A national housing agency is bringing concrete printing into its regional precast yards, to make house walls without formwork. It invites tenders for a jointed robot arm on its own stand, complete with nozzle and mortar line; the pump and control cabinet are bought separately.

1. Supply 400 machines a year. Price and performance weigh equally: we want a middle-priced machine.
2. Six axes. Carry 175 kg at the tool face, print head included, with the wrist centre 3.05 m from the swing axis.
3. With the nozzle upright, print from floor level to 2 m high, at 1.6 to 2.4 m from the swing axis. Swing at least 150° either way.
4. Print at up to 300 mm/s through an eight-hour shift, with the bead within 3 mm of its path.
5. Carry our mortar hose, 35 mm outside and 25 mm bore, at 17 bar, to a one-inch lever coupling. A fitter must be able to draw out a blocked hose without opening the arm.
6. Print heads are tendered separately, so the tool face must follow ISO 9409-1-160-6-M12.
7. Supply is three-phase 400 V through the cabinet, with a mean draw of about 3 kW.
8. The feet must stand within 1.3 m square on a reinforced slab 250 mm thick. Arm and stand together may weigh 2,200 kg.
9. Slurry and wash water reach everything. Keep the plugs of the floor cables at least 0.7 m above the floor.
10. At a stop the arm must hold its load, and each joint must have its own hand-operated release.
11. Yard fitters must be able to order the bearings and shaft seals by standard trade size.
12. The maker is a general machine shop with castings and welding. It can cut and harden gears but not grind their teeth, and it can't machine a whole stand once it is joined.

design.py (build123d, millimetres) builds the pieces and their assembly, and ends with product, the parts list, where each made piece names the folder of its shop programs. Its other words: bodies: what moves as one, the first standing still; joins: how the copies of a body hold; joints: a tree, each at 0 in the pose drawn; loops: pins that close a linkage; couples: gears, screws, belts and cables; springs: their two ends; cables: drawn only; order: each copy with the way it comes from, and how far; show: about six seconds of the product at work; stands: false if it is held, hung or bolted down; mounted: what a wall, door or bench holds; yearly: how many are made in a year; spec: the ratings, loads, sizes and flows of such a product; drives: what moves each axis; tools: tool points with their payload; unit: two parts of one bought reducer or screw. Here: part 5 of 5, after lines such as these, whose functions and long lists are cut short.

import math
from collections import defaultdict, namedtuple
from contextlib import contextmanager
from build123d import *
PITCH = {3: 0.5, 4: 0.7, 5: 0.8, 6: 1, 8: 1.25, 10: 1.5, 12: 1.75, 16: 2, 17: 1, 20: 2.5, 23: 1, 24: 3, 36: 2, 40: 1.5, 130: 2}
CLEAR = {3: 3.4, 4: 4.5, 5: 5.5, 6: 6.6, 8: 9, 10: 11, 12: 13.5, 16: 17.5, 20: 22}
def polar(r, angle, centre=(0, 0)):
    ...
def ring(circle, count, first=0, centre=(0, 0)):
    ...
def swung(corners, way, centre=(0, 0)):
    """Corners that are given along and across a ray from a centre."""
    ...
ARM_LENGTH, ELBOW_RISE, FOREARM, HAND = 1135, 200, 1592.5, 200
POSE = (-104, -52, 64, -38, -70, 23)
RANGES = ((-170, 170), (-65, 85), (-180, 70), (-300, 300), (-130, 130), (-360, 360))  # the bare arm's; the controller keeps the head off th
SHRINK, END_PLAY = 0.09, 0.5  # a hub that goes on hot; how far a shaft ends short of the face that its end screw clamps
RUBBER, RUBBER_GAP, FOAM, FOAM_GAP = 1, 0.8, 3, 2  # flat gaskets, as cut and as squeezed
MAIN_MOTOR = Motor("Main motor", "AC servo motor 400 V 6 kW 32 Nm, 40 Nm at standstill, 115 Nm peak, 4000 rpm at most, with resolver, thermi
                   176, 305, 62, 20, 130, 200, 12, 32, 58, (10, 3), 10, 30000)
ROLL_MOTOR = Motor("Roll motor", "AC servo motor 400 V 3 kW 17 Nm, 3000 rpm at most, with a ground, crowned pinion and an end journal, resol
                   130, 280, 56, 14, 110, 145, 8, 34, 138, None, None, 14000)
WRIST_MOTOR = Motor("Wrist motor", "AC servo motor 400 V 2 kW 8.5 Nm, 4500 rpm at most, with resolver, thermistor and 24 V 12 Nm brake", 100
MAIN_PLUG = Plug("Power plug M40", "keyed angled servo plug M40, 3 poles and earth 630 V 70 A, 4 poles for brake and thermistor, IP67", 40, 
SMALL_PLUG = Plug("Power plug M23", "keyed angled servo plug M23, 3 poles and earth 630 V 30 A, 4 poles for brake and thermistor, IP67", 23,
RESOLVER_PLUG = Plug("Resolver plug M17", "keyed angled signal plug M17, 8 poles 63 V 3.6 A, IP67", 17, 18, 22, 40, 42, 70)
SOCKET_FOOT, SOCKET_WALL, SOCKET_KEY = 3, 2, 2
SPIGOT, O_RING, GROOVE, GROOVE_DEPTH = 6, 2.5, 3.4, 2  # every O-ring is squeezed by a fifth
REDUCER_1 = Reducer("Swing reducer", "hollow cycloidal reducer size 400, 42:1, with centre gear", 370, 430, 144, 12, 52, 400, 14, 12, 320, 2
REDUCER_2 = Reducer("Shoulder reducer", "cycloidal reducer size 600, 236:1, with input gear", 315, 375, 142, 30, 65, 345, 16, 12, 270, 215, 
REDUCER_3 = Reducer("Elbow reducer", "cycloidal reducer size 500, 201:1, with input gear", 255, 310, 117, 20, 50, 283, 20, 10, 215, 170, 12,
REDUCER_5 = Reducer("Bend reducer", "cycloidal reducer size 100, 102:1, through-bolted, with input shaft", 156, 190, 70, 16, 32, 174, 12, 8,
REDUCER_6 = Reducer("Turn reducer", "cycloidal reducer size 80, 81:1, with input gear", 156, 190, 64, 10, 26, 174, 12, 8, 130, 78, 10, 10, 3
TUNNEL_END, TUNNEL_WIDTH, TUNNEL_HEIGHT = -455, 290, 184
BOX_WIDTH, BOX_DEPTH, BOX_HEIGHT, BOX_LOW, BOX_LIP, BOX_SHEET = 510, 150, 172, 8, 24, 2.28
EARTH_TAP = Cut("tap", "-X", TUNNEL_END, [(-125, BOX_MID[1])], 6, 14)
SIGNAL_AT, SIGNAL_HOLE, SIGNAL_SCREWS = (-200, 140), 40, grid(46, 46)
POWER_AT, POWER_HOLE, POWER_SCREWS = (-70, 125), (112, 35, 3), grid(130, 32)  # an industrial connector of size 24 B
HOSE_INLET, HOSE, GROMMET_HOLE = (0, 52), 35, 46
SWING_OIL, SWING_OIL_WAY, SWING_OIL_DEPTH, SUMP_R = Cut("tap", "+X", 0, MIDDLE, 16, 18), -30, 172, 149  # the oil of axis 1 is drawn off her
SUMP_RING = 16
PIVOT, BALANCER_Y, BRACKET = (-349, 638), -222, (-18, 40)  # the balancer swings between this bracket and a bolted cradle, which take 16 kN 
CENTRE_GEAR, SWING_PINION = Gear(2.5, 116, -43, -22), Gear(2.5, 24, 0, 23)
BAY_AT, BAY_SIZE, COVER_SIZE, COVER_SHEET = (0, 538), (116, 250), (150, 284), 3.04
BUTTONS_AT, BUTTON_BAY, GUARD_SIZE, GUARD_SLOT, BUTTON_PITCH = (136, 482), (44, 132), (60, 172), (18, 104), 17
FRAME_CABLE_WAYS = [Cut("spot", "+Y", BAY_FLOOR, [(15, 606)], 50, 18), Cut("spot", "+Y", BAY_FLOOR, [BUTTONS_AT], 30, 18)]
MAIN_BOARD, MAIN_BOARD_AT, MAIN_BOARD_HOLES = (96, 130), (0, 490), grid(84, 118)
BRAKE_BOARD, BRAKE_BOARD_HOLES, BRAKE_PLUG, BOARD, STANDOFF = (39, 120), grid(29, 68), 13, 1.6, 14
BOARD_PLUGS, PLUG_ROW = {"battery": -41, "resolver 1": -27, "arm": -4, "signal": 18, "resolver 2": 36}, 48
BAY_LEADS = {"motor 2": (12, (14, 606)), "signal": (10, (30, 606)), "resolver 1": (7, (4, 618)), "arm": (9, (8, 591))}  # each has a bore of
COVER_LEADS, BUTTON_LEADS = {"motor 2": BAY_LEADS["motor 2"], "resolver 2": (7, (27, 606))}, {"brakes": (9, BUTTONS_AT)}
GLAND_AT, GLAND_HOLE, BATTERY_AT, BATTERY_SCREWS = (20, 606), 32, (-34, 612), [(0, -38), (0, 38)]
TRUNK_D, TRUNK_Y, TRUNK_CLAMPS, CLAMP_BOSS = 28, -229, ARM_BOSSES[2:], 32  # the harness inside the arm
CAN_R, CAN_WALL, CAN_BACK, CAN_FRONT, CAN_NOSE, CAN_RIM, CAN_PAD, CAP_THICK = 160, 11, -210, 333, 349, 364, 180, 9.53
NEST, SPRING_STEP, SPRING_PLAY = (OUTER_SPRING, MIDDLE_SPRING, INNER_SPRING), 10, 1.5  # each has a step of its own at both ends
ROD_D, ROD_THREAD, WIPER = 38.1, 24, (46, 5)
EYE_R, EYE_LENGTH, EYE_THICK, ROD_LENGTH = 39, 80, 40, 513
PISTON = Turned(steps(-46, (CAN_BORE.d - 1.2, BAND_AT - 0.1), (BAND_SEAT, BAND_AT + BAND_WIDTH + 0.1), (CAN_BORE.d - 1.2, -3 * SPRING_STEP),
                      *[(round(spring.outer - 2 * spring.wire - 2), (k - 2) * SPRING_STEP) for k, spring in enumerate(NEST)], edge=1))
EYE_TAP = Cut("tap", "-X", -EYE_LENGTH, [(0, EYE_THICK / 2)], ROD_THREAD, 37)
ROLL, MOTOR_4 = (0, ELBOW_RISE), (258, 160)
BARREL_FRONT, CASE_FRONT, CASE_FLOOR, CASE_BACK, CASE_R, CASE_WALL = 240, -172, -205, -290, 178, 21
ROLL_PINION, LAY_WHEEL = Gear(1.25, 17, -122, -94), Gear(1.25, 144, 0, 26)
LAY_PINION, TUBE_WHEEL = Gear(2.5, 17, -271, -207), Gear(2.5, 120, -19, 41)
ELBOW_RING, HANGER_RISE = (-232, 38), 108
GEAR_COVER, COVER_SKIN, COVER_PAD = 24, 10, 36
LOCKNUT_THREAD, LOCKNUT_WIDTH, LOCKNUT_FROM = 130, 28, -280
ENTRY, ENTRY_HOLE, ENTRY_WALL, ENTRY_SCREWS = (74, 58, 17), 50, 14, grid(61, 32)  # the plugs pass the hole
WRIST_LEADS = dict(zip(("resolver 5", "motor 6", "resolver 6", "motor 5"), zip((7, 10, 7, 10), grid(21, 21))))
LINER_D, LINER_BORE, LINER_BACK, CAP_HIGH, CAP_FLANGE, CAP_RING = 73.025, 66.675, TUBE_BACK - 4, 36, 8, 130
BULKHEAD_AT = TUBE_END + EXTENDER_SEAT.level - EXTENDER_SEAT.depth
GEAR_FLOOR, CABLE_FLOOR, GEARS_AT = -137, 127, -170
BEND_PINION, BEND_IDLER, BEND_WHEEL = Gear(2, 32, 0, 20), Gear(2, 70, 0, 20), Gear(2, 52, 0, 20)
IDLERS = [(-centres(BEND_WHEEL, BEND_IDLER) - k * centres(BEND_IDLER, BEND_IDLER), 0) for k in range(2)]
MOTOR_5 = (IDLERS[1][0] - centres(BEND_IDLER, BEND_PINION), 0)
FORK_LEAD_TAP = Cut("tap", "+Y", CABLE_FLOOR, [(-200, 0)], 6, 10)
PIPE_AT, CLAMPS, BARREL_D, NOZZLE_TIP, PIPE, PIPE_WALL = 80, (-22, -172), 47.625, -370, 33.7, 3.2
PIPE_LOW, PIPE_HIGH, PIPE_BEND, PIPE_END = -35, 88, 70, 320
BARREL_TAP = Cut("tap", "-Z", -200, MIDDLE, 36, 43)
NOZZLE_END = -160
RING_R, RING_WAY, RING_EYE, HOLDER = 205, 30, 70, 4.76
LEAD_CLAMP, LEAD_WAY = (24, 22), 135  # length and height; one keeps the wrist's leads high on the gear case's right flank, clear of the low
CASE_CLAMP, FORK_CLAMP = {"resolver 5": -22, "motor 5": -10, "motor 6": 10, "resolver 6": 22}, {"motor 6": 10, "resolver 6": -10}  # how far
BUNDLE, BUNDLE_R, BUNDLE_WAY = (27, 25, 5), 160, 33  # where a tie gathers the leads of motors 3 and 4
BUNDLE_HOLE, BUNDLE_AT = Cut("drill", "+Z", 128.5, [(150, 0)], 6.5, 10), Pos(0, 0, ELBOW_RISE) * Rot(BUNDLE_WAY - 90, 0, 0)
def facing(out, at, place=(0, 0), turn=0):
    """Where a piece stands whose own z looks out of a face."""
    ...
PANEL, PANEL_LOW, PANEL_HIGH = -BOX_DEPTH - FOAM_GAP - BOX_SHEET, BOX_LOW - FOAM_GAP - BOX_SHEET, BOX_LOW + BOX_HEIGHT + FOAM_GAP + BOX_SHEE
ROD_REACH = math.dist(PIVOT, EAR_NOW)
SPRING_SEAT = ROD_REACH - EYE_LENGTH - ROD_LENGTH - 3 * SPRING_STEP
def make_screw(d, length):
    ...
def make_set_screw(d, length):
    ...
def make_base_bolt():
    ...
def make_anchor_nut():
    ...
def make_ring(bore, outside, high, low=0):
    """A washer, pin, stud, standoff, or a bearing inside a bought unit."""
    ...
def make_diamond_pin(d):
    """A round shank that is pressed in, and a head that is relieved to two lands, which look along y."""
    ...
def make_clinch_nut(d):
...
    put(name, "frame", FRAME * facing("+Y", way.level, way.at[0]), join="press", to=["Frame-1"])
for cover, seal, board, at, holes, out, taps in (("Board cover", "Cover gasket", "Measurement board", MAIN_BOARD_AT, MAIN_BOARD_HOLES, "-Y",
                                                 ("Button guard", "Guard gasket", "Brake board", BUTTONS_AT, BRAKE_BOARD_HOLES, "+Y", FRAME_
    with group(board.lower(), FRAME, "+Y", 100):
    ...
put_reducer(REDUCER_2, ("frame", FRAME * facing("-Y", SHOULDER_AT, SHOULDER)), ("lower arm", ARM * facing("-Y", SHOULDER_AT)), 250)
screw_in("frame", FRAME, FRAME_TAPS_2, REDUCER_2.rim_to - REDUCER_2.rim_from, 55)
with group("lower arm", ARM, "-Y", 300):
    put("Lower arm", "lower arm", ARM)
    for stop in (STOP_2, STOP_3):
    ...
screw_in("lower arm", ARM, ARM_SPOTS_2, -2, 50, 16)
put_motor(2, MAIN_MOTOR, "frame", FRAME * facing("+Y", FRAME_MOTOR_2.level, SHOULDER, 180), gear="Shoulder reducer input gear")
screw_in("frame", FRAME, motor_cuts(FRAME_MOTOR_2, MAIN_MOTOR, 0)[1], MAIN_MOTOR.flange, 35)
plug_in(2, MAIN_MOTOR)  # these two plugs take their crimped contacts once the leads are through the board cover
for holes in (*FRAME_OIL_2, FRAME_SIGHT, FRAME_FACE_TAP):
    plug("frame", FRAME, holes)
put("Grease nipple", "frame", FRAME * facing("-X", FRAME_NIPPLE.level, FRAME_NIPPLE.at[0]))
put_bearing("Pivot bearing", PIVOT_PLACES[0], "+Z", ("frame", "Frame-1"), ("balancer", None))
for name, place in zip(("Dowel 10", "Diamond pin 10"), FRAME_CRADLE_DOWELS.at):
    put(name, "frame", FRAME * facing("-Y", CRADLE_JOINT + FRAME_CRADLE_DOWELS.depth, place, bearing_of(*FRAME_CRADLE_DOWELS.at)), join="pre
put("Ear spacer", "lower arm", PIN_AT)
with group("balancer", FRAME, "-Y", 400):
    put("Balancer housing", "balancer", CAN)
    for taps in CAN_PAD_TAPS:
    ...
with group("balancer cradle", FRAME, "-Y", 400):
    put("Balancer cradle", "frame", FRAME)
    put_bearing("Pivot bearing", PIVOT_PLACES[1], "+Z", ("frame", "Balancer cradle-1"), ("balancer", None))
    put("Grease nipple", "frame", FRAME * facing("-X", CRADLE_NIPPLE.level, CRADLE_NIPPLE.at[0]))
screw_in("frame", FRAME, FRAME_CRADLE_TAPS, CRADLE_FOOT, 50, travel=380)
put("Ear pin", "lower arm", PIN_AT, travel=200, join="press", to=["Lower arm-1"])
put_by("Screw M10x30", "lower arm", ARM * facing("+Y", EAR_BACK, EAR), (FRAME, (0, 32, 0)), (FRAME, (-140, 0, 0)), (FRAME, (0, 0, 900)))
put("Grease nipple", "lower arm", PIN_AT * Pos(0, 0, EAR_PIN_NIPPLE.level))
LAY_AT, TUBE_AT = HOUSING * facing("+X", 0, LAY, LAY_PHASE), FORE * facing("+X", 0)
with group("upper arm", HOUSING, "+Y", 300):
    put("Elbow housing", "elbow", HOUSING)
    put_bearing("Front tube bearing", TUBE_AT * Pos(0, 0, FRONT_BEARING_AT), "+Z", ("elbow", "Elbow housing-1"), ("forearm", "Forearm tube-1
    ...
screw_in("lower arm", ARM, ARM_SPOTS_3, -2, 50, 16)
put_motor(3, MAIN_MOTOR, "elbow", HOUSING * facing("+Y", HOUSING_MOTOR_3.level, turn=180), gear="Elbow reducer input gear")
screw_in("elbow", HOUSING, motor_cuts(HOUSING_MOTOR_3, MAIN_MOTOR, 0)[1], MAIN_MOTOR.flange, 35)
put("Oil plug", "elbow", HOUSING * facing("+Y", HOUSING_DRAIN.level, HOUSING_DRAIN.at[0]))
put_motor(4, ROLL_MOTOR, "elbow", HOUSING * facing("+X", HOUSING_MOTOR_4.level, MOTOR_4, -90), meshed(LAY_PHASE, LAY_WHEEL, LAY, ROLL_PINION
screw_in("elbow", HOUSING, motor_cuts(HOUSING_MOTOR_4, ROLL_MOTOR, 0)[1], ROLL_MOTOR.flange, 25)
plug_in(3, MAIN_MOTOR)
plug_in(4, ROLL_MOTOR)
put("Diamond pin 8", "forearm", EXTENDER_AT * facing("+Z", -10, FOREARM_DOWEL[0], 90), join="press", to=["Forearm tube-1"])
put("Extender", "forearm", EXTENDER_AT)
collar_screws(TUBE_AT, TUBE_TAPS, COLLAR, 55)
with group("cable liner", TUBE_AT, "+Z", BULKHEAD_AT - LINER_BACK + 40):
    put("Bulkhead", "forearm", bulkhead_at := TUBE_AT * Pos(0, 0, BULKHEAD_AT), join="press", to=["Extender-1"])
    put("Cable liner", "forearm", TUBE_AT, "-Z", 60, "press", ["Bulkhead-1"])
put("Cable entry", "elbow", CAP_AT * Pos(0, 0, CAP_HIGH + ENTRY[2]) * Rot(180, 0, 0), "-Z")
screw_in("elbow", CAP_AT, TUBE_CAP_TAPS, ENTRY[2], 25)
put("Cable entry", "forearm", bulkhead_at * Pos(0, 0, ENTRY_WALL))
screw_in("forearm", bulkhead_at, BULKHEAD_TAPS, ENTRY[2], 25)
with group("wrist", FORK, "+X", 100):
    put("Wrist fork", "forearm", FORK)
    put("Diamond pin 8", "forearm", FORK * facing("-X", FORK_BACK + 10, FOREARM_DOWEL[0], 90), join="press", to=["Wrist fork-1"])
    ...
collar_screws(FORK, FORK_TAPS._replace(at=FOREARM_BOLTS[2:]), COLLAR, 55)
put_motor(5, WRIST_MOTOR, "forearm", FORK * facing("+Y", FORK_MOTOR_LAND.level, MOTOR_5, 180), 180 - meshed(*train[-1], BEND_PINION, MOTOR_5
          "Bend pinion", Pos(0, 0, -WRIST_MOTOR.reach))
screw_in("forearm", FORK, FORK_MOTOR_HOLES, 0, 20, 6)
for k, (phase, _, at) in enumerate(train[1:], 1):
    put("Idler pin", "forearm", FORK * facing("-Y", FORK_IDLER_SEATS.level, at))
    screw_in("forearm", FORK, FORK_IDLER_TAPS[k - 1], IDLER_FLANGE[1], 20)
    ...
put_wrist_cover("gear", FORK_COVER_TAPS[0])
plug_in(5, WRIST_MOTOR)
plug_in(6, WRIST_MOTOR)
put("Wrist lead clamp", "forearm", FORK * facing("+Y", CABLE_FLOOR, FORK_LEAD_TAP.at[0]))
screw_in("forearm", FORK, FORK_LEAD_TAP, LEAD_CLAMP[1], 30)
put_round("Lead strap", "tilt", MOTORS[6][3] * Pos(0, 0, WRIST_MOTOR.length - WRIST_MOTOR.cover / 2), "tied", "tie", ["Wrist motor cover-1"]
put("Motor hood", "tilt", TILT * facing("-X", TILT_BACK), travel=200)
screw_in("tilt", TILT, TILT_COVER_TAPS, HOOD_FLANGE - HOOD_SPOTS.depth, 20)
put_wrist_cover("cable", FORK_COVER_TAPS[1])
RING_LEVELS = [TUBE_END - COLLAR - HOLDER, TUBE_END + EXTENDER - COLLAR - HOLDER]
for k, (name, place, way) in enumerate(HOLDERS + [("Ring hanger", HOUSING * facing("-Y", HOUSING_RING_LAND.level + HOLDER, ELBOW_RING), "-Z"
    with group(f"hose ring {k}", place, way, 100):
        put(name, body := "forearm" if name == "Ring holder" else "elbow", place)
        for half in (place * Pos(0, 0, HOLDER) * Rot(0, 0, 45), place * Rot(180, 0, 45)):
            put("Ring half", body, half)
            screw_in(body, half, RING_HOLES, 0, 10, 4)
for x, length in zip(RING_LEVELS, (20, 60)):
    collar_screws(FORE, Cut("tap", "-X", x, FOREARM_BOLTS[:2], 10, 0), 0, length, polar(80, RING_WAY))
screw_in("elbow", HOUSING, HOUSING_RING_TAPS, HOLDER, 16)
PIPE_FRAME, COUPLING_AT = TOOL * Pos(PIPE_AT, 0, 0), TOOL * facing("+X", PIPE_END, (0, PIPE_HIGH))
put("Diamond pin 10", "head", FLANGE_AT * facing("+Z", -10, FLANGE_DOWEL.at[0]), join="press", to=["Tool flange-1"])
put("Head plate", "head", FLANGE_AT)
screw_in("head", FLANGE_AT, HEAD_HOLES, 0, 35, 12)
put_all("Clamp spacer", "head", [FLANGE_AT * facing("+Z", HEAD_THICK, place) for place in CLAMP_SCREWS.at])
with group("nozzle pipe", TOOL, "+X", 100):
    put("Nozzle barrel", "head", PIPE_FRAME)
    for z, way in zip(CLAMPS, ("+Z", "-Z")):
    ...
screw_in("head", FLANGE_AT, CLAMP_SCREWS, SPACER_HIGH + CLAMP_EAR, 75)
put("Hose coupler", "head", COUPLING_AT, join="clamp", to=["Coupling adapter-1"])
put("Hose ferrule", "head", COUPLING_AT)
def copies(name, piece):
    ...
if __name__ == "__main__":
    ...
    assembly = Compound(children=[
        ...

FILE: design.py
        *copies("Breather", make_breather()),  # Breather
        *copies("Damper", make_damper()),  # Damper
        *copies("Socket", make_socket()),  # Socket
        *copies("Power socket", make_power_socket()),  # Power socket
        *copies("Power plug M40", make_motor_plug(MAIN_PLUG)),  # Power plug M40
        *copies("Power plug M23", make_motor_plug(SMALL_PLUG)),  # Power plug M23
        *copies("Resolver plug M17", make_motor_plug(RESOLVER_PLUG)),  # Resolver plug M17
        *copies("Lead clamp", make_lead_clamp(CASE_CLAMP)),  # Lead clamp
        *copies("Wrist lead clamp", make_lead_clamp(FORK_CLAMP)),  # Wrist lead clamp
        *copies("Lead strap", make_lead_strap()),  # Lead strap
        *copies("Cable entry", make_cable_entry()),  # Cable entry
        *copies("Lead tie", make_lead_tie()),  # Lead tie
        *copies("Splice box", make_eared_box(BLOCK, BLOCK_SCREWS, CLEAR[8])),  # Splice box
        *copies("Battery pack", make_eared_box(BATTERY, BATTERY_SCREWS, 4)),  # Battery pack
        *copies("Harness breakout", make_breakout()),  # Harness breakout
        *copies("Hose grommet", make_grommet(GROMMET_HOLE, BOX_SHEET, 4, {"hose": (HOSE, (0, 0))})),  # Hose grommet
        *copies("Cable grommet", make_grommet(GLAND_HOLE, COVER_SHEET, 22, COVER_LEADS, GLAND_AT)),  # Cable grommet
        *copies("Bay insert", make_sealing_insert(FRAME_CABLE_WAYS[0], BAY_LEADS)),  # Bay insert
        *copies("Button bay insert", make_sealing_insert(FRAME_CABLE_WAYS[1], BUTTON_LEADS)),  # Button bay insert
        *copies("Coupling adapter", make_cam_adapter()),  # Coupling adapter
        *copies("Hose coupler", make_cam_coupler()),  # Hose coupler
        *copies("Hose ferrule", make_hose_ferrule()),  # Hose ferrule
        *copies("Anchor stud", make_ring(0, 20, 0, -70)),  # Anchor stud
        *copies("Anchor washer", make_ring(22, 60, 4)),  # Anchor washer
        *copies("Anchor nut", make_anchor_nut()),  # Anchor nut
        *copies("Base washer", make_ring(25, 44, 4)),  # Base washer
        *copies("Base bolt", make_base_bolt()),  # Base bolt
        *copies("End washer M6", make_ring(*END_WASHERS[6])),  # End washer M6
        *copies("End washer M10", make_ring(*END_WASHERS[10])),  # End washer M10
        *copies("Standoff", make_ring(3, 4.2, STANDOFF)),  # Standoff
        *copies("Dowel 8", make_ring(0, 8, 20)),  # Dowel 8
        *copies("Dowel 10", make_ring(0, 10, 20)),  # Dowel 10
        *copies("Diamond pin 8", make_diamond_pin(8)),  # Diamond pin 8
        *copies("Diamond pin 10", make_diamond_pin(10)),  # Diamond pin 10
        *copies("Stop pin screw", make_set_screw(8, 16)),  # Stop pin screw
        *copies("Blanking plug M8", make_set_screw(8, 8)),  # Blanking plug M8
        *copies("Blanking plug M6", make_set_screw(6, 6)),  # Blanking plug M6
        *copies("O-ring 16", make_o_ring(SUMP_RING)),  # O-ring 16
        *copies("O-ring 70", make_o_ring(WRIST_MOTOR.spigot)),  # O-ring 70
        *copies("O-ring 110", make_o_ring(ROLL_MOTOR.spigot)),  # O-ring 110
        *copies("O-ring 130", make_o_ring(MAIN_MOTOR.spigot)),  # O-ring 130
        *copies("O-ring 156", make_o_ring(REDUCER_5.body)),  # O-ring 156
        *copies("O-ring 255", make_o_ring(REDUCER_3.body)),  # O-ring 255
        *copies("O-ring 315", make_o_ring(REDUCER_2.body)),  # O-ring 315
        *copies("O-ring 370", make_o_ring(REDUCER_1.body)),  # O-ring 370
        *copies("Keeper washer", make_ring(5.3, 15, 1.2)),  # Keeper washer
        *copies("Nozzle gasket", make_ring(26, 34, 8)),  # Nozzle gasket
        *copies("Earth terminal", make_earth_terminal()),  # Earth terminal
        *copies("Grease nipple", make_grease_nipple()),  # Grease nipple
        *copies("Trunk clamp", make_trunk_clamp()),  # Trunk clamp
        *copies("Clinch nut M4", make_clinch_nut(4)),  # Clinch nut M4
        *copies("Clinch nut M5", make_clinch_nut(5)),  # Clinch nut M5
        *copies("Blanking plug M12", make_set_screw(12, 12)),  # Blanking plug M12
        *copies("Screw M3x8", make_screw(3, 8)),  # Screw M3x8
        *copies("Screw M4x10", make_screw(4, 10)),  # Screw M4x10
        *copies("Screw M5x8", make_screw(5, 8)),  # Screw M5x8
        *copies("Screw M5x14", make_screw(5, 14)),  # Screw M5x14
        *copies("Screw M5x20", make_screw(5, 20)),  # Screw M5x20
        *copies("Screw M5x25", make_screw(5, 25)),  # Screw M5x25
        *copies("Screw M6x12", make_screw(6, 12)),  # Screw M6x12
        *copies("Screw M6x16", make_screw(6, 16)),  # Screw M6x16
        *copies("Screw M6x20", make_screw(6, 20)),  # Screw M6x20
        *copies("Screw M6x25", make_screw(6, 25)),  # Screw M6x25
        *copies("Screw M6x30", make_screw(6, 30)),  # Screw M6x30
        *copies("Screw M8x16", make_screw(8, 16)),  # Screw M8x16
        *copies("Screw M8x25", make_screw(8, 25)),  # Screw M8x25
        *copies("Screw M8x30", make_screw(8, 30)),  # Screw M8x30
        *copies("Screw M8x75", make_screw(8, 75)),  # Screw M8x75
        *copies("Screw M10x20", make_screw(10, 20)),  # Screw M10x20
        *copies("Screw M10x25", make_screw(10, 25)),  # Screw M10x25
        *copies("Screw M10x30", make_screw(10, 30)),  # Screw M10x30
        *copies("Screw M10x45", make_screw(10, 45)),  # Screw M10x45
        *copies("Screw M10x55", make_screw(10, 55)),  # Screw M10x55
        *copies("Screw M10x60", make_screw(10, 60)),  # Screw M10x60
        *copies("Screw M10x70", make_screw(10, 70)),  # Screw M10x70
        *copies("Screw M12x35", make_screw(12, 35)),  # Screw M12x35
        *copies("Screw M12x55", make_screw(12, 55)),  # Screw M12x55
        *copies("Screw M12x60", make_screw(12, 60)),  # Screw M12x60
        *copies("Screw M16x50", make_screw(16, 50)),  # Screw M16x50
    ])


# ================================================================ what the pieces are, and how they move
PAINT, STAND_PAINT = "#d9d6c8 paint", "#cbc9b8 paint"
MADE = {
    ("mild steel S235", STAND_PAINT): ["Leg", "Rail", "Brace", "Top plate", "Foot plate", "Seat pad"],
    ("ductile iron", PAINT): ["Base", "Swing housing", "Frame", "Lower arm", "Balancer housing", "Balancer cradle", "Elbow housing", "Forearm tube", "Extender", "Tilt body"],
    ("aluminium A356", PAINT): ["Wrist fork", "Gear cover", "Wrist gear cover", "Wrist cable cover", "Motor hood"],
    ("mild steel S235", PAINT): ["Balancer cap", "Harness bracket"],
    ("mild steel S235", "zinc steel"): ["Connector housing", "Connector plate", "Ring holder", "Ring hanger"],
    ("steel C45", PAINT): ["Rod eye"],
    ("alloy steel 42CrMo4", PAINT): ["Stop pin"],
    ("steel C45", "blackened steel"): ["Guide sleeve", "Cable sleeve", "Spring plate", "Rod bush", "Ear spacer", "Idler pin", "Tilt journal"],
    ("alloy steel 42CrMo4", "blackened steel"): ["Trunnion", "Ear pin"],
    ("alloy steel 42CrMo4", "chrome"): ["Balancer rod"],
    ("alloy steel 42CrMo4", "nickel"): ["Tool flange"],
    ("case-hardening steel 16MnCr5", "steel"): ["Swing pinion", "Layshaft", "Lay wheel", "Tube wheel", "Bend pinion", "Bend idler", "Bend wheel"],
    ("spring steel", "blackened steel"): ["Outer spring", "Middle spring", "Inner spring"],
    ("stainless steel 304", "stainless steel"): ["Board cover", "Button guard", "Clamp collar", "Clamp spacer", "Nozzle barrel", "Nozzle", "Inlet elbow"],
    ("aluminium 6061-T6", "aluminium"): ["Head plate", "Bulkhead"],
    ("aluminium 6061-T6", "black paint"): ["Tube cap"],
    ("HDPE", "black plastic"): ["Cable liner"],
    ("acetal (POM)", "black plastic"): ["Ring half", "Sleeve cap"],
    ("foam", "black rubber"): ["Box gasket", "Lip gasket", "Cover gasket", "Guard gasket"],  # closed-cell EPDM
    ("rubber NBR", "black rubber"): ["Button membrane", "Gear gasket", "Wrist gasket"],
    ("FR4", "green plastic"): ["Measurement board", "Brake board"],
}


def thread(d, start, end, place=(0, 0), male=False):
    return {"male": male, "d": d, "pitch": PITCH[d], "from": [*place, start], "to": [*place, end]}


def bought(sold, finish, material, grams, threads=()):
    return {"bought": sold, "finish": finish, "material": material, "grams": round(grams, 1), **({"threads": threads} if threads else {})}


PIECES = {name: {"folder": name.lower().replace(" ", "_"), "material": material, "finish": finish} for (material, finish), names in MADE.items() for name in names}
PIECES["Balancer rod"]["threads"] = [thread(ROD_THREAD, 6, 32, male=True), thread(ROD_THREAD, -ROD_LENGTH - 6, -ROD_LENGTH - 32, male=True)]
PIECES["Spring plate"]["threads"] = [thread(ROD_THREAD, 0, PISTON.outside[0][1])]
PIECES["Rod eye"]["threads"] = [{**thread(ROD_THREAD, 0, 0), "from": [-EYE_LENGTH, 0, EYE_THICK / 2], "to": [EYE_TAP.depth - EYE_LENGTH, 0, EYE_THICK / 2]}]
PIECES["Nozzle"]["threads"] = [thread(BARREL_TAP.d, -196, NOZZLE_END, male=True)]
PIECES["Nozzle barrel"]["threads"] = [thread(BARREL_TAP.d, BARREL_TAP.level, BARREL_TAP.level + BARREL_TAP.depth)]
PIECES |= {name: {"bought": name.replace("Screw", "ISO4762"), "finish": "zinc steel"} for name in PLACES if name.startswith("Screw")}
PIECES |= {name: {"bought": sold} for name, sold in {
    "Anchor nut": "ISO4032 M20", "Base washer": "ISO7089 M24", "Base bolt": "ISO4017 M24x80", "Stop pin screw": "ISO4026 M8x16",
    "Clinch nut M4": "CLINCH M4", "Clinch nut M5": "CLINCH M5", "Standoff": f"STANDOFF M3x{STANDOFF}", "Dowel 8": "ISO2338 8x20", "Dowel 10": "ISO2338 10x20",
    "Bearing 6205 outer ring": "BEARING 6205", "Bearing 6205 inner ring": "BEARING 6205"}.items()}
PIECES |= {
    "Anchor washer": bought("large washer 22 x 60 x 4", "zinc steel", "steel", 77),
    "Anchor stud": bought("resin anchor M20 with its capsule, 240 long, of which 170 are in the floor", "zinc steel", "steel", 170, [thread(20, 0, -70, male=True)]),
    "End washer M6": bought("large washer 6.4 x 30 x 2", "zinc steel", "steel", 11),
    "End washer M10": bought("large washer 10.5 x 40 x 3", "zinc steel", "steel", 28),
    "Seat shim": bought("laminated shim 46 x 108 x 3, peeled in layers of 0.05", "stainless steel", "stainless steel 304", 175),
    "Tube shim": bought("shim washer 140 x 158 x 2", "steel", "steel", 65),
    "Rod liner": bought("wrapped plain bush, PTFE on sintered bronze and steel, 38.1 x 42.07 x 31.75", "tin", "steel", 58),
    "Guide band": bought("piston guide tape of bronze-filled PTFE, 9.5 x 1.5, off the roll", "#6b4a2b plastic", "PTFE", 41) | {"flexible": True},
    "Rod wiper": bought("rod wiper 38.1 x 46 x 5", "black rubber", "rubber NBR", 4),
    **{f"Blanking plug M{d}": bought(f"socket screw plug M{d}, precoated with thread sealant", "zinc steel", "steel", grams, [thread(d, 0, -length, male=True)])
       for d, length, grams in ((6, 6, 1), (8, 8, 2), (12, 12, 8))},
    **{f"Diamond pin {d}": bought(f"hardened diamond locating pin {d} x 20, shank x6, head e7", "steel", "steel", grams) for d, grams in ((8, 6.4), (10, 10))},
    "Keeper washer": bought("large washer 5.3 x 15 x 1.2", "zinc steel", "steel", 1.5),
    "Earth terminal": bought("crimp ring terminal M6 for 6 mm2", "tin", "copper", 2),
    "Grease nipple": bought("grease nipple DIN 71412 A M6", "zinc steel", "steel", 3, [thread(6, 0, -6, male=True)]),
    "Trunk clamp": bought("rubber-lined cable clamp 28 with M8 boss", "zinc steel", "steel", 55, [thread(8, CLAMP_BOSS, 18)]),
    "Nozzle gasket": bought("flat gasket 26 x 34 x 8", "black rubber", "rubber EPDM", 4),
    "Socket": bought("keyed circular signal socket with plug, 12 poles, 50 V 5 A, IP67", "dark grey paint", "aluminium", 260),
    "Power socket": bought("keyed industrial socket size 24 B with hood, 24 poles and earth, 690 V 40 A, IP67", "grey paint", "aluminium", 750),
    "Lead clamp": bought("cable clamp for two leads of 10 and two of 7", "black plastic", "PA6", 30),
    "Wrist lead clamp": bought("twin cable clamp for leads of 10 and 7", "black plastic", "PA6", 20),
    "Lead strap": bought("heat-resistant cable tie 7.6 x 450", "black plastic", "PA6", 5),
    "Cable entry": bought("split cable entry frame with strain relief, and four slit grommets for leads of 10 and 7, IP65", "black plastic", "PA6", 70),
    "Lead tie": bought("cable tie with a stand-off push mount for a hole of 6.5", "black plastic", "PA6", 4),
    "Hose grommet": bought("grommet 35 x 46", "black rubber", "rubber EPDM", 15),
    "Cable grommet": bought("slit strain relief grommet 32 for leads of 12 and 7", "black rubber", "rubber EPDM", 30),
    "Bay insert": bought("slit cable grommet 50 for four leads", "black rubber", "rubber EPDM", 24),
    "Button bay insert": bought("slit cable grommet 30 for one lead", "black rubber", "rubber EPDM", 9),
    "Splice box": bought("resin-filled cable branch box with crimped splices, 690 V 40 A", "dark grey plastic", "PA6-GF30 V0", 300),
    "Battery pack": bought("lithium backup battery pack 7.2 V, protected, with thermistor", "black plastic", "ABS V0", 70, [thread(4, 0, 5, place) for place in BATTERY_SCREWS]),
    "Harness breakout": bought("moulded harness breakout, 1 to 6 leads", "black rubber", "TPU", 130),
    "Oil plug": bought("capped self-closing oil coupling M12", "black plastic", "steel", 45, [thread(12, 0, -12, male=True)]),
    "Drain coupling": bought("capped self-closing oil coupling M16", "black plastic", "steel", 70, [thread(SWING_OIL.d, 0, -12, male=True)]),
    "Drain washer": bought("sealing ring DIN 7603 A 16 x 20 x 1.5", "copper", "copper", 1.4),
    "Breather": bought("hooded gearbox breather M12", "brass", "brass", 35, [thread(12, 0, -12, male=True)]),
    "Damper": bought("polyurethane buffer 56 x 36 x 26 on a steel sole", "#a39f90 plastic", "polyurethane", 110),
    "Sleeve seal": bought("radial lip seal 105 x 130 x 12", "black rubber", "rubber FKM", 70),
    "Front tube seal": bought("radial lip seal 180 x 225 x 15", "black rubber", "rubber FKM", 220),
    "Rear tube seal": bought("radial lip seal 100 x 125 x 12", "black rubber", "rubber FKM", 65),
    "Tube key": bought("parallel key DIN 6885 A 20 x 12 x 50", "steel", "steel", 86),
    "Lay key": bought("parallel key DIN 6885 A 8 x 7 x 22", "steel", "steel", 9),
    "Pinion bearing": bought("needle roller bearing NK 17/16, 17 x 25 x 16", "steel", "steel", 24),
    "Locknut": bought("locknut M130 x 2, light series, with locking screw", "steel", "steel", 1150, [thread(LOCKNUT_THREAD, 0, LOCKNUT_WIDTH)]),
    "Coupling adapter": bought("cam and groove adapter 1 inch, 17 bar, socket weld", "stainless steel", "stainless steel 316", 380),
    "Hose coupler": bought("cam and groove lever clamp coupler 1 inch, 17 bar, with a hose tail for a screw-on ferrule", "brass", "brass", 600, [thread(36, 74, 86, male=True)]),
    "Hose ferrule": bought("reusable screw-on ferrule for a hose of 35", "zinc steel", "steel", 170, [thread(36, 74, 88)]),
}
for name, sold, grams in (("Front tube bearing", "tapered roller bearing 32932, 160 x 220 x 38", 4100), ("Rear tube bearing", "tapered roller bearing 32928, 140 x 190 x 32", 2550),
                          ("Pivot bearing", "sealed spherical roller bearing BS2-2210-2RS, 50 x 90 x 28", 700), ("Eye bearing", "sealed spherical plain bearing GE 40 ES-2RS, 40 x 62 x 28", 320),
                          ("Tilt bearing", "sealed ball bearing 61914, 70 x 100 x 16", 350), ("Lay bearing", "cylindrical roller bearing NJ 205 E, 25 x 52 x 15", 140)):
    shares = (0.7, 0.3) if name in ("Tilt bearing", "Lay bearing", "Pivot bearing") else (0.5, 0.5)
    PIECES |= {f"{name} {kind} ring": bought(sold, "steel", "steel", grams * share) for kind, share in zip(("outer", "inner"), shares)}
for motor in (MAIN_MOTOR, ROLL_MOTOR, WRIST_MOTOR):
    for part, finish, material, share in (("housing", PAINT, "aluminium", 0.2), ("cover", PAINT, "aluminium", 0.04), ("stator", "copper", "copper", 0.38), ("rotor", "steel", "steel", 0.23),
                                          ("brake", "blackened steel", "steel", 0.12), ("resolver", "brass", "steel", 0.01), ("bearing", "steel", "steel", 0.01)):
        PIECES[f"{motor.name} {part}"] = bought(motor.sold, finish, material, share * motor.grams)
    PIECES[f"{motor.name} {'housing' if motor is MAIN_MOTOR else 'cover'}"]["threads"] = [
        {**thread(kind.thread, 0, 0, male=True), "from": spot_of(socket, (0, 0, kind.socket)), "to": spot_of(socket, (0, 0, SOCKET_FOOT + 1))} for kind, socket in sockets(motor)]
    if motor.key:
        PIECES[f"{motor.name} rotor"]["threads"] = [thread(motor.end_screw, END_PLAY - motor.reach, END_PLAY - motor.reach + 2 * motor.end_screw)]
PIECES |= {name: {"bought": f"ORING {int(name.split()[1]) - 2 * GROOVE_DEPTH}x{O_RING}"} for name in PLACES if name.startswith("O-ring")}  # named by their pilots
PIECES |= {kind.name: bought(kind.sold, "nickel", "zinc", kind.grams, [thread(kind.thread, SOCKET_FOOT + 1, kind.socket)]) for kind in (MAIN_PLUG, SMALL_PLUG, RESOLVER_PLUG)}

PIECES["Wrist motor housing"]["threads"] = [thread(WRIST_MOTOR.screw, 0, 12, place) for place in ring(WRIST_MOTOR.circle, 4, 45)]
for reducer, first in ((REDUCER_1, "centre gear"), (REDUCER_2, "input gear"), (REDUCER_3, "input gear"), (REDUCER_5, "input shaft"), (REDUCER_6, "input gear")):
    share = 0.13 if reducer is REDUCER_1 else 0.012 if reducer is REDUCER_6 else 0.02 if reducer is REDUCER_3 else 0.03
    for part, finish, material, share in (("case", PAINT, "steel", 0.3), ("carrier", "steel", "steel", 0.635 - share), ("bearing", "chrome", "steel", 0.03),
                                          ("seal", "black rubber", "rubber FKM", 0.005), (first, "steel", "steel", share)):
        PIECES[f"{reducer.name} {part}"] = bought(reducer.sold, finish, material, share * reducer.grams)
    if reducer is not REDUCER_5:
        PIECES[f"{reducer.name} carrier"]["threads"] = [thread(reducer.out_screw, reducer.length, reducer.length - 2 * reducer.out_screw, place)
                                                        for place in ring(reducer.out_circle, reducer.out_count)]
PIECES["Bend reducer input shaft"]["threads"] = [thread(WRIST_MOTOR.end_screw, END_PLAY - 24, END_PLAY - 12)]


def hinge(name, on, moves, frame, way="+Z", **more):
    return {"name": name, "type": "hinge", "on": on, "moves": moves, "at": spot_of(frame), "axis": way_of(frame, way), **more}


AXES = ["swing", "shoulder", "elbow", "roll", "bend", "turn"]
LINKS = {"base": BASE, "frame": FRAME, "lower arm": ARM, "elbow": HOUSING, "forearm": FORE, "tilt": TILT, "head": TOOL}
# N m rated and peak: the lesser of the reducer's limit and the motor's running torque x ratio x 0.8 (0.9 for the two spur stages of axis 4).
# Degrees a second: the top speed of a move, which takes the main motors to 3,000 to 3,550 rpm; they give their rated torque for good up to 1,800.
# With 175 kg, the head included, the elbow bears up to 5,000 N m, and the shoulder 12,500, of which the balancer takes 7,700; in no pose does it leave over 5,900.
RATINGS = [(4000, 9000, 100), (6000, 15000, 90), (5000, 11000, 90), (910, 2200, 170), (1000, 2450, 120), (550, 1500, 190)]


def pose(angles, seconds):
    return {"move": {axis: angle - drawn for axis, angle, drawn in zip(AXES, angles, POSE)}, "seconds": seconds}


def printing(swing, shoulder, elbow, seconds):
    """A pose with the nozzle upright."""
    return pose((swing, shoulder, elbow, 0, -shoulder - elbow, 0), seconds)


def cable(d, finish, *stretches):
    """Each stretch is a link's name and its points: x, y, z, and the way that the cable runs there."""
    return {"d": d, "finish": finish, "through": [[body, spot_of(LINKS[body], at[:3]), way_of(LINKS[body], at[3])] for body, *points in stretches for at in points]}


def elbow_lead(d, u, v, *end):
    """One of the four leads that cross the barrel side by side."""
    x = BUNDLE_HOLE.at[0][0] + u
    return cable(d, BLACK, ("elbow", (x, -104, 345 + v, "+Y"), (x, 20, 356 + v, "+Y"), (x, *polar(BUNDLE_R + v, BUNDLE_WAY, ROLL), (0, *polar(1, BUNDLE_WAY - 90))), *end))


def plugged(name, way="-X"):
    """The end of a motor's or a resolver's lead, in the link that carries it."""
    kind, axis = name.split()
    end = LINKS[MOTORS[int(axis)][2]].inverse() * LEAD_ENDS[int(axis)][kind == "resolver"]
    return *spot_of(end), tuple(way_of(end, way))


def bent(*points):
    """A cable's points, with the crown of an arc between each two."""
    path = [points[0]]
    for ends in zip(points, points[1:]):
        (a, u), (b, v) = ((Vector(at[:3]), Vector(way_of(Location(), at[3]))) for at in ends)
        rise = (b - a).length / 2 * math.tan(math.radians(u.get_angle(v) / 4))
        path += [(*((a + b) / 2 + (u - v).normalized() * rise), tuple((b - a).normalized() * 3 - (u + v).normalized())), ends[1]]
    return path


def wrist_lead(name, start, loop, *end):
    """From the breakout through the clamp on the gear case, round a loop into the cap, and down the liner."""
    (d, (u, v)), entry = WRIST_LEADS[name], CASE_BACK - RUBBER_GAP - COVER_PAD - CAP_HIGH - ENTRY[2]
    (y, z), crown = swung([(CASE_R + LEAD_CLAMP[1] / 2, CASE_CLAMP[name]), (62, CASE_CLAMP[name])], LEAD_WAY, ROLL)
    return cable(d, BLACK, ("elbow", (127, *start, "-X"), (-40, y + 24, z - 24, "-X"), (-200, y, z, "-X"), (CASE_BACK - 4, y, z, "-X"), (entry - loop, *crown, (0, *polar(-1, LEAD_WAY))),
                            *[(entry + x, u, ELBOW_RISE + v, "+X") for x in (0, ENTRY[2] + ENTRY_WALL)]),
                 ("forearm", *[(BULKHEAD_AT + x, u, v, "+X") for x in (0, ENTRY[2] + ENTRY_WALL)]), *end)


def bend_lead(name, start, loop):
    """Up the side of motor 5."""
    z, x = plugged(name)[2], FOREARM + MOTOR_5[0] - WRIST_MOTOR.side / 2 - 7
    return wrist_lead(name, start, loop, ("forearm", (x, 62, z, "+Y"), *bent((x, 118, z, "+Y"), plugged(name))))


def turn_lead(name, start, loop):
    """Up a corner of motor 5, through the clamp in the cable room and the journal, and under the strap on motor 6."""
    z, side = FORK_CLAMP[name], math.copysign(1, FORK_CLAMP[name])
    (y, across), _ = strapped_leads()[side < 0]
    return wrist_lead(name, start, loop,
                      ("forearm", (1168, 16, 32 * side, (1, 1.5, 0.8 * side)), (1186, 80, 41 * side, "+Y"), *bent((1186, 112, 41 * side, "+Y"), (1226, 152, 40 * side, "+X")), (1270, 152, 40 * side, "+X"),
                       *[(FOREARM + FORK_LEAD_TAP.at[0][0] + x, CABLE_FLOOR + LEAD_CLAMP[1] / 2, z, "+X") for x in (-14, 14)], *bent((FOREARM - 52, 160, z, "+X"), (FOREARM - 5 * side, 108, 0.8 * z, "-Y"))),
                      ("tilt", (-48, y + 2, -across, "-X"), (-110, y, -across, "-X"), *bent((-170, y, -across, "-X"), plugged(name))))


def through(leads, name, *levels):
    """A lead's straight run through its bore in a grommet."""
    x, z = leads[name][1]
    return [(x, y, z, "+Y" if levels[-1] > levels[0] else "-Y") for y in levels]


def board_plug(name, aside=0):
    """The last stretch of a lead, into its plug on the measurement board."""
    x, z = BOARD_PLUGS[name] + aside, MAIN_BOARD_AT[1] + PLUG_ROW
    return (x, 200, z + 24, (0, 0.25, -1)), (x, LID - STANDOFF - BOARD - 3, z, "+Y")


BLACK, GREY, PLUG_FACE = "black rubber", "#5b5d52 plastic", TUNNEL_END + PANEL
# Rails, all from the cabinet and fused there; its two stop channels take the 24 V off the brakes, and open its contactors once the drives have stopped the arm:
#   motors 1 to 3   drives 1 to 3, 400 V, 16 A rated and 40 A peak: power socket, trunk, splice box, then own leads; motor 3 by the arm trunk and the breakout
#   motors 4 to 6   drives 4 to 6, 400 V, 7 A rated and 20 A peak: power socket, trunk, splice box, arm trunk, breakout, then own leads
#   brakes          24 V, 0.5 to 0.8 A each, 4 A in all: power socket, trunk, splice box, brake board, and back through the splice box into each motor's lead
#   release buttons 24 V, 4 A, live only while the cabinet's key switch is held at "release by hand": the same way to the brake board
#   earth           power socket to a screw of its own in the base, and as a core of each lead to its motor's housing
#   thermistors     in series to the cabinet's input, in the motors' leads
#   measurement     24 V, 0.3 A and the serial link: signal socket to the measurement board, which the 7.2 V battery backs
#   resolvers       1 and 2 on leads of their own to that board; 3 to 6 through the splice box and the arm trunk
CABLES = [
    cable(HOSE, "#1259b5 plastic",  # mortar hose, 25 bore; it goes on to the pump, and slides through its rings as the arm moves
          ("base", (-1930, -60, -356, (1, 0.06, 0.04)), (-1316, -20, -270, (1, 0.05, 0.3)), (PLUG_FACE - 30, *HOSE_INLET, "+X"), (-400, 0, 52, "+X"), (-77, -1, 35, (0.9, 0, 0.2)), (27, 3, 152, (0.1, 0, 1))),
          ("frame", (-3, 26, 403, (0.1, 0.3, 1.2)), (-35, -46, 689, (-0.1, 0.3, 1.1)), (-19, 65, 785, (0.3, 0.8, 0.1)), (9, 228, 729, (-0.4, 1.4, -0.2)), (-90, 322, 765, (-1, 0.2, 0.8))),
          ("elbow", (-175, 308, -150, (-1, 0.1, 1.4)), (ELBOW_RING[0], 386, ELBOW_RING[1], (0.1, 0.85, 0.5)), (-62, 478, 96, (1, -0.25, -0.05)), (347, 310, 110, (1, -0.4, 0.13))),
          ("forearm", *[(x, *polar(RING_R, RING_WAY - 2), "+X") for x in RING_LEVELS], (1350, 270, 75, (1, 0.35, 0.05))),
          ("head", (200, 310, -110, (1, -0.6, 0)), (520, 184, -66, (1, -0.35, 0.3)), (628, 82, 24, (0, -0.8, 0.66)), (510, 0, PIPE_HIGH, "-X"), (PIPE_END + 122, 0, PIPE_HIGH, "-X"))),
    *[cable(d, GREY, ("base", (PLUG_FACE - 76, y, z, "-X"), (PLUG_FACE - 76 - 4 * d, y, z - 90, "-Z"), (-560, y + 150, -260, (0.2, 0.3, -1)), (-540, y + 350, -738, "+Y")))
      for d, (y, z) in zip((12, 20), (SIGNAL_AT, POWER_AT))],  # floor cables to the cabinet
    cable(4, "#8fb52a plastic", ("base", (PLUG_FACE + 18, POWER_AT[0] - 40, POWER_AT[1], "+X"), (-510, -160, 100, (1, -0.6, 0)),  # protective earth
                                 (TUNNEL_END - BOX_SHEET - 3.2, EARTH_TAP.at[0][0] - 16, EARTH_TAP.at[0][1], "+Y"))),
    cable(22, BLACK, ("base", (PLUG_FACE + 18, *POWER_AT, "+X"), (-370, -55, 70, "+X"), (-87, -32, 48, (0.9, 0.1, 0.2)), (-14, -24, 140, "+Z")),  # power trunk
          ("frame", (16, -27, 379, (0, -0.1, 1.1)), (13, -35, 488, (0.1, 0.3, 0.8)), (29, 54, 535, (0.1, 0.8, -0.2)), (16, 111, 471, (-0.4, 0.1, -1.2)), (12, 112, 447, "-Z"))),
    cable(10, BLACK, ("base", (PLUG_FACE + 18, *SIGNAL_AT, "+X"), (-465, -85, 95, "+X"), (-350, -82, 66, "+X"), (-73, -35, 75, (0.9, 0.7, 0.1)), (-32, 4, 140, "+Z")),  # signal trunk
          ("frame", (-17, -19, 377, (0, 0, 1)), (45, 20, 560, "+Z"), *through(BAY_LEADS, "signal", 140, 168), *board_plug("signal"))),
    cable(12, BLACK, ("frame", (-20, 100, 447, "+Z"), *bent((-44, 134, 622, "+Z"), (-28.5, 94, 664, (0.4, -1, 0)), plugged("motor 1")))),
    cable(7, BLACK, ("frame", plugged("resolver 1", "+X"), (-44, 16, 644, (-0.2, 1, 1)), (-48, 38, 653, "+Y"), (-18, 104, 626, (0.7, 1, -0.5)), *through(BAY_LEADS, "resolver 1", 150, 168), *board_plug("resolver 1"))),
    cable(12, BLACK, ("frame", (-2, 94, 447, "+Z"), (16, 93, 552, (0, 0, 0.9)), *through(BAY_LEADS, "motor 2", 150, 268), (56, 336, 684, (0.3, 0.35, 1)), *bent((124, 360, 775, (1, 0, 0.33)), plugged("motor 2")))),
    cable(7, BLACK, ("frame", plugged("resolver 2", "+X"), (174, 356, 710, (-0.5, 0, -1)), (120, 325, 650, (-1, -0.5, -0.8)), *through(COVER_LEADS, "resolver 2", 268, 235), *board_plug("resolver 2"))),
    *[cable(2, colour, ("frame", (BATTERY_AT[0] + aside - 6, COVER_AT - BATTERY[2], 590, "-Y"), *board_plug("battery", aside))) for colour, aside in (("red plastic", -1.25), (BLACK, 1.25))],
    cable(9, BLACK, ("frame", (-20, 120, 447, "+Z"), (6, 118, 555, "+Z"), *through(BAY_LEADS, "arm", 152, 168), *board_plug("arm"))),  # resolvers 3 to 6
    cable(9, BLACK, ("frame", (29, 125, 436, "+X"), *through(BUTTON_LEADS, "brakes", 150, 168), (BUTTONS_AT[0] + BRAKE_PLUG, LID - STANDOFF - BOARD - 3, BUTTONS_AT[1], "+Y"))),  # brake board
    cable(TRUNK_D, BLACK, ("frame", (29, 102, 418, "+X"), (185, -40, 430, "-Y"), (185, -240, 430, "-Y"), (192, -365, 522, (0.3, -0.3, 0.7))),  # arm trunk
          ("lower arm", (-15, -334, -23, (0.6, 0.2, 0.8)), (5, -280, 170, (-0.2, 0.2, 1)), *[(x, TRUNK_Y, z, "+Z") for x, z in TRUNK_CLAMPS], (8, -282, 1009, (-0.1, -0.3, 0.9)), (13, -356, 1111, (0.5, -0.7, 0.7))),
          ("elbow", (110, -374, 273, (0.3, 0.4, 1)), (150, -176, 345, "+Y"))),
    elbow_lead(12, -7, 6, *bent((166, 232, 86, (0, 0.55, -1)), plugged("motor 4"))),
    elbow_lead(8, -7, -6, (136, 200, 135, (0, 0.4, -1)), *bent((152, 260, 72, (0, 1, -0.65)), plugged("resolver 4"))),
    elbow_lead(12, 7, 6, (190, 200, 100, (0.1, 0.25, -1)), (110, 254, 6, (-1, 0.2, 0)), *bent((-104, 252, 8, "-X"), (-156, 200, 8, "-Y")), plugged("motor 3")),
    elbow_lead(8, 7, -6, (176, 180, 100, (0, 0.2, -1)), (130, 232, -12, (-1, 0.5, -0.2)), (40, 250, -6, "-X"), (-80, 246, -12, (-1, -0.2, -0.3)), plugged("resolver 3")),
    bend_lead("motor 5", (-150, 340), 84),
    bend_lead("resolver 5", (-148, 352), 70),
    turn_lead("motor 6", (-162, 344), 54),
    turn_lead("resolver 6", (-170, 336), 70),
]

product = {
    "name": "Concrete printing robot arm on its pedestal",
    "yearly": 400,
    "pieces": PIECES,
    "bodies": BODIES,
    "joins": JOINS,
    "joints": [
        *[hinge(axis, on, moves, LINKS[moves], way, range=[end - drawn for end in ends])
          for axis, on, moves, way, ends, drawn in zip(AXES, LINKS, list(LINKS)[1:], ("+Z", "+Y", "+Y", "+X", "+Y", "+X"), RANGES, POSE)],
        *[hinge(f"motor {axis}", body, f"rotor {axis}", place) for axis, (_, _, body, place) in sorted(MOTORS.items())],
        hinge("centre gear", "frame", "centre gear", FRAME * Pos(0, 0, SWING_AT)),
        hinge("layshaft", "elbow", "layshaft", LAY_AT * Pos(0, 0, CASE_FLOOR)),
        hinge("bend wheel", "forearm", "bend wheel", FORK * facing("+Y", GEARS_AT)),
        *[hinge(f"idler {k}", "forearm", f"idler {k}", FORK * facing("+Y", GEARS_AT - 10, at)) for k, at in enumerate(IDLERS, 1)],
        hinge("balancer swing", "frame", "balancer", FRAME * facing("+Y", BALANCER_Y, PIVOT)),
        {**hinge("balancer stroke", "balancer", "rod", CAN * facing("+X", CAN_NOSE)), "type": "slide", "range": [-143, 132]},
    ],
    "loops": [{"between": ["rod", "lower arm"], "at": spot_of(CAN, (ROD_REACH, 0, 0)), "axis": way_of(CAN, "+Y")}],
    "springs": [{"copy": copy, "from": ["rod", spot_of(CAN, (SPRING_SEAT + k * SPRING_STEP, 0, 0))], "to": ["balancer", spot_of(CAN, (CAN_FRONT + k * SPRING_STEP, 0, 0))]}
                for k, copy in enumerate(SPRINGS)],
    "couples": [
        {"follows": "centre gear", "drive": "swing", "ratio": -42, "between": ["Swing reducer centre gear-1", "Swing reducer case-1"], "unit": True},
        {"follows": "motor 1", "drive": "centre gear", "ratio": -CENTRE_GEAR.teeth / SWING_PINION.teeth, "between": ["Swing pinion-1", "Swing reducer centre gear-1"]},
        {"follows": "motor 2", "drive": "shoulder", "ratio": 236, "between": ["Shoulder reducer input gear-1", "Shoulder reducer carrier-1"], "unit": True},
        {"follows": "motor 3", "drive": "elbow", "ratio": -201, "between": ["Elbow reducer input gear-1", "Elbow reducer carrier-1"], "unit": True},
        {"follows": "layshaft", "drive": "roll", "ratio": -TUBE_WHEEL.teeth / LAY_PINION.teeth, "between": ["Layshaft-1", "Tube wheel-1"]},
        {"follows": "motor 4", "drive": "layshaft", "ratio": -LAY_WHEEL.teeth / ROLL_PINION.teeth, "between": ["Roll motor rotor-1", "Lay wheel-1"]},
        {"follows": "bend wheel", "drive": "bend", "ratio": 102, "between": ["Bend reducer input shaft-1", "Bend reducer carrier-1"], "unit": True},
        {"follows": "idler 1", "drive": "bend wheel", "ratio": -BEND_WHEEL.teeth / BEND_IDLER.teeth, "between": ["Bend idler-1", "Bend wheel-1"]},
        {"follows": "idler 2", "drive": "idler 1", "ratio": -1, "between": ["Bend idler-2", "Bend idler-1"]},
        {"follows": "motor 5", "drive": "idler 2", "ratio": -BEND_IDLER.teeth / BEND_PINION.teeth, "between": ["Bend pinion-1", "Bend idler-2"]},
        {"follows": "motor 6", "drive": "turn", "ratio": 81, "between": ["Turn reducer input gear-1", "Turn reducer carrier-1"], "unit": True},
    ],
    "drives": [{"joint": axis, "by": MOTORS[k][:2], "rated": rated, "peak": peak, "speed": speed, "brake": True} for k, (axis, (rated, peak, speed)) in enumerate(zip(AXES, RATINGS), 1)],
    "tools": [{"on": "Tool flange-1", "at": spot_of(TOOL), "payload_kg": 175}],
    "cables": CABLES,
    "order": ORDER[0],
    "show": [printing(-115, 51, 8, 2), printing(-70, 51, 8, 1.2), printing(-70, 32, 45, 1), printing(-115, 32, 45, 1.2), printing(-115, 51, 8, 1), pose(POSE, 2)],
    "stands": False,
    "mounted": [f"Foot plate-{k + 1}" for k in range(4)] + [f"Anchor stud-{k + 1}" for k in range(len(ANCHOR_PLACES))],
    "spec": {"grams": 1760000, "volts": 400, "watts": 3000,  # estimates: 1,250 kg for this arm, 495 kg for the pedestal, 15 kg for the head; the mean power
             "flows": [{"of": "mortar", "bar": 17, "in": spot_of(COUPLING_AT, (0, 0, 115)), "out": spot_of(PIPE_FRAME, (0, 0, NOZZLE_TIP + 5)), "bore": 24}]},
}
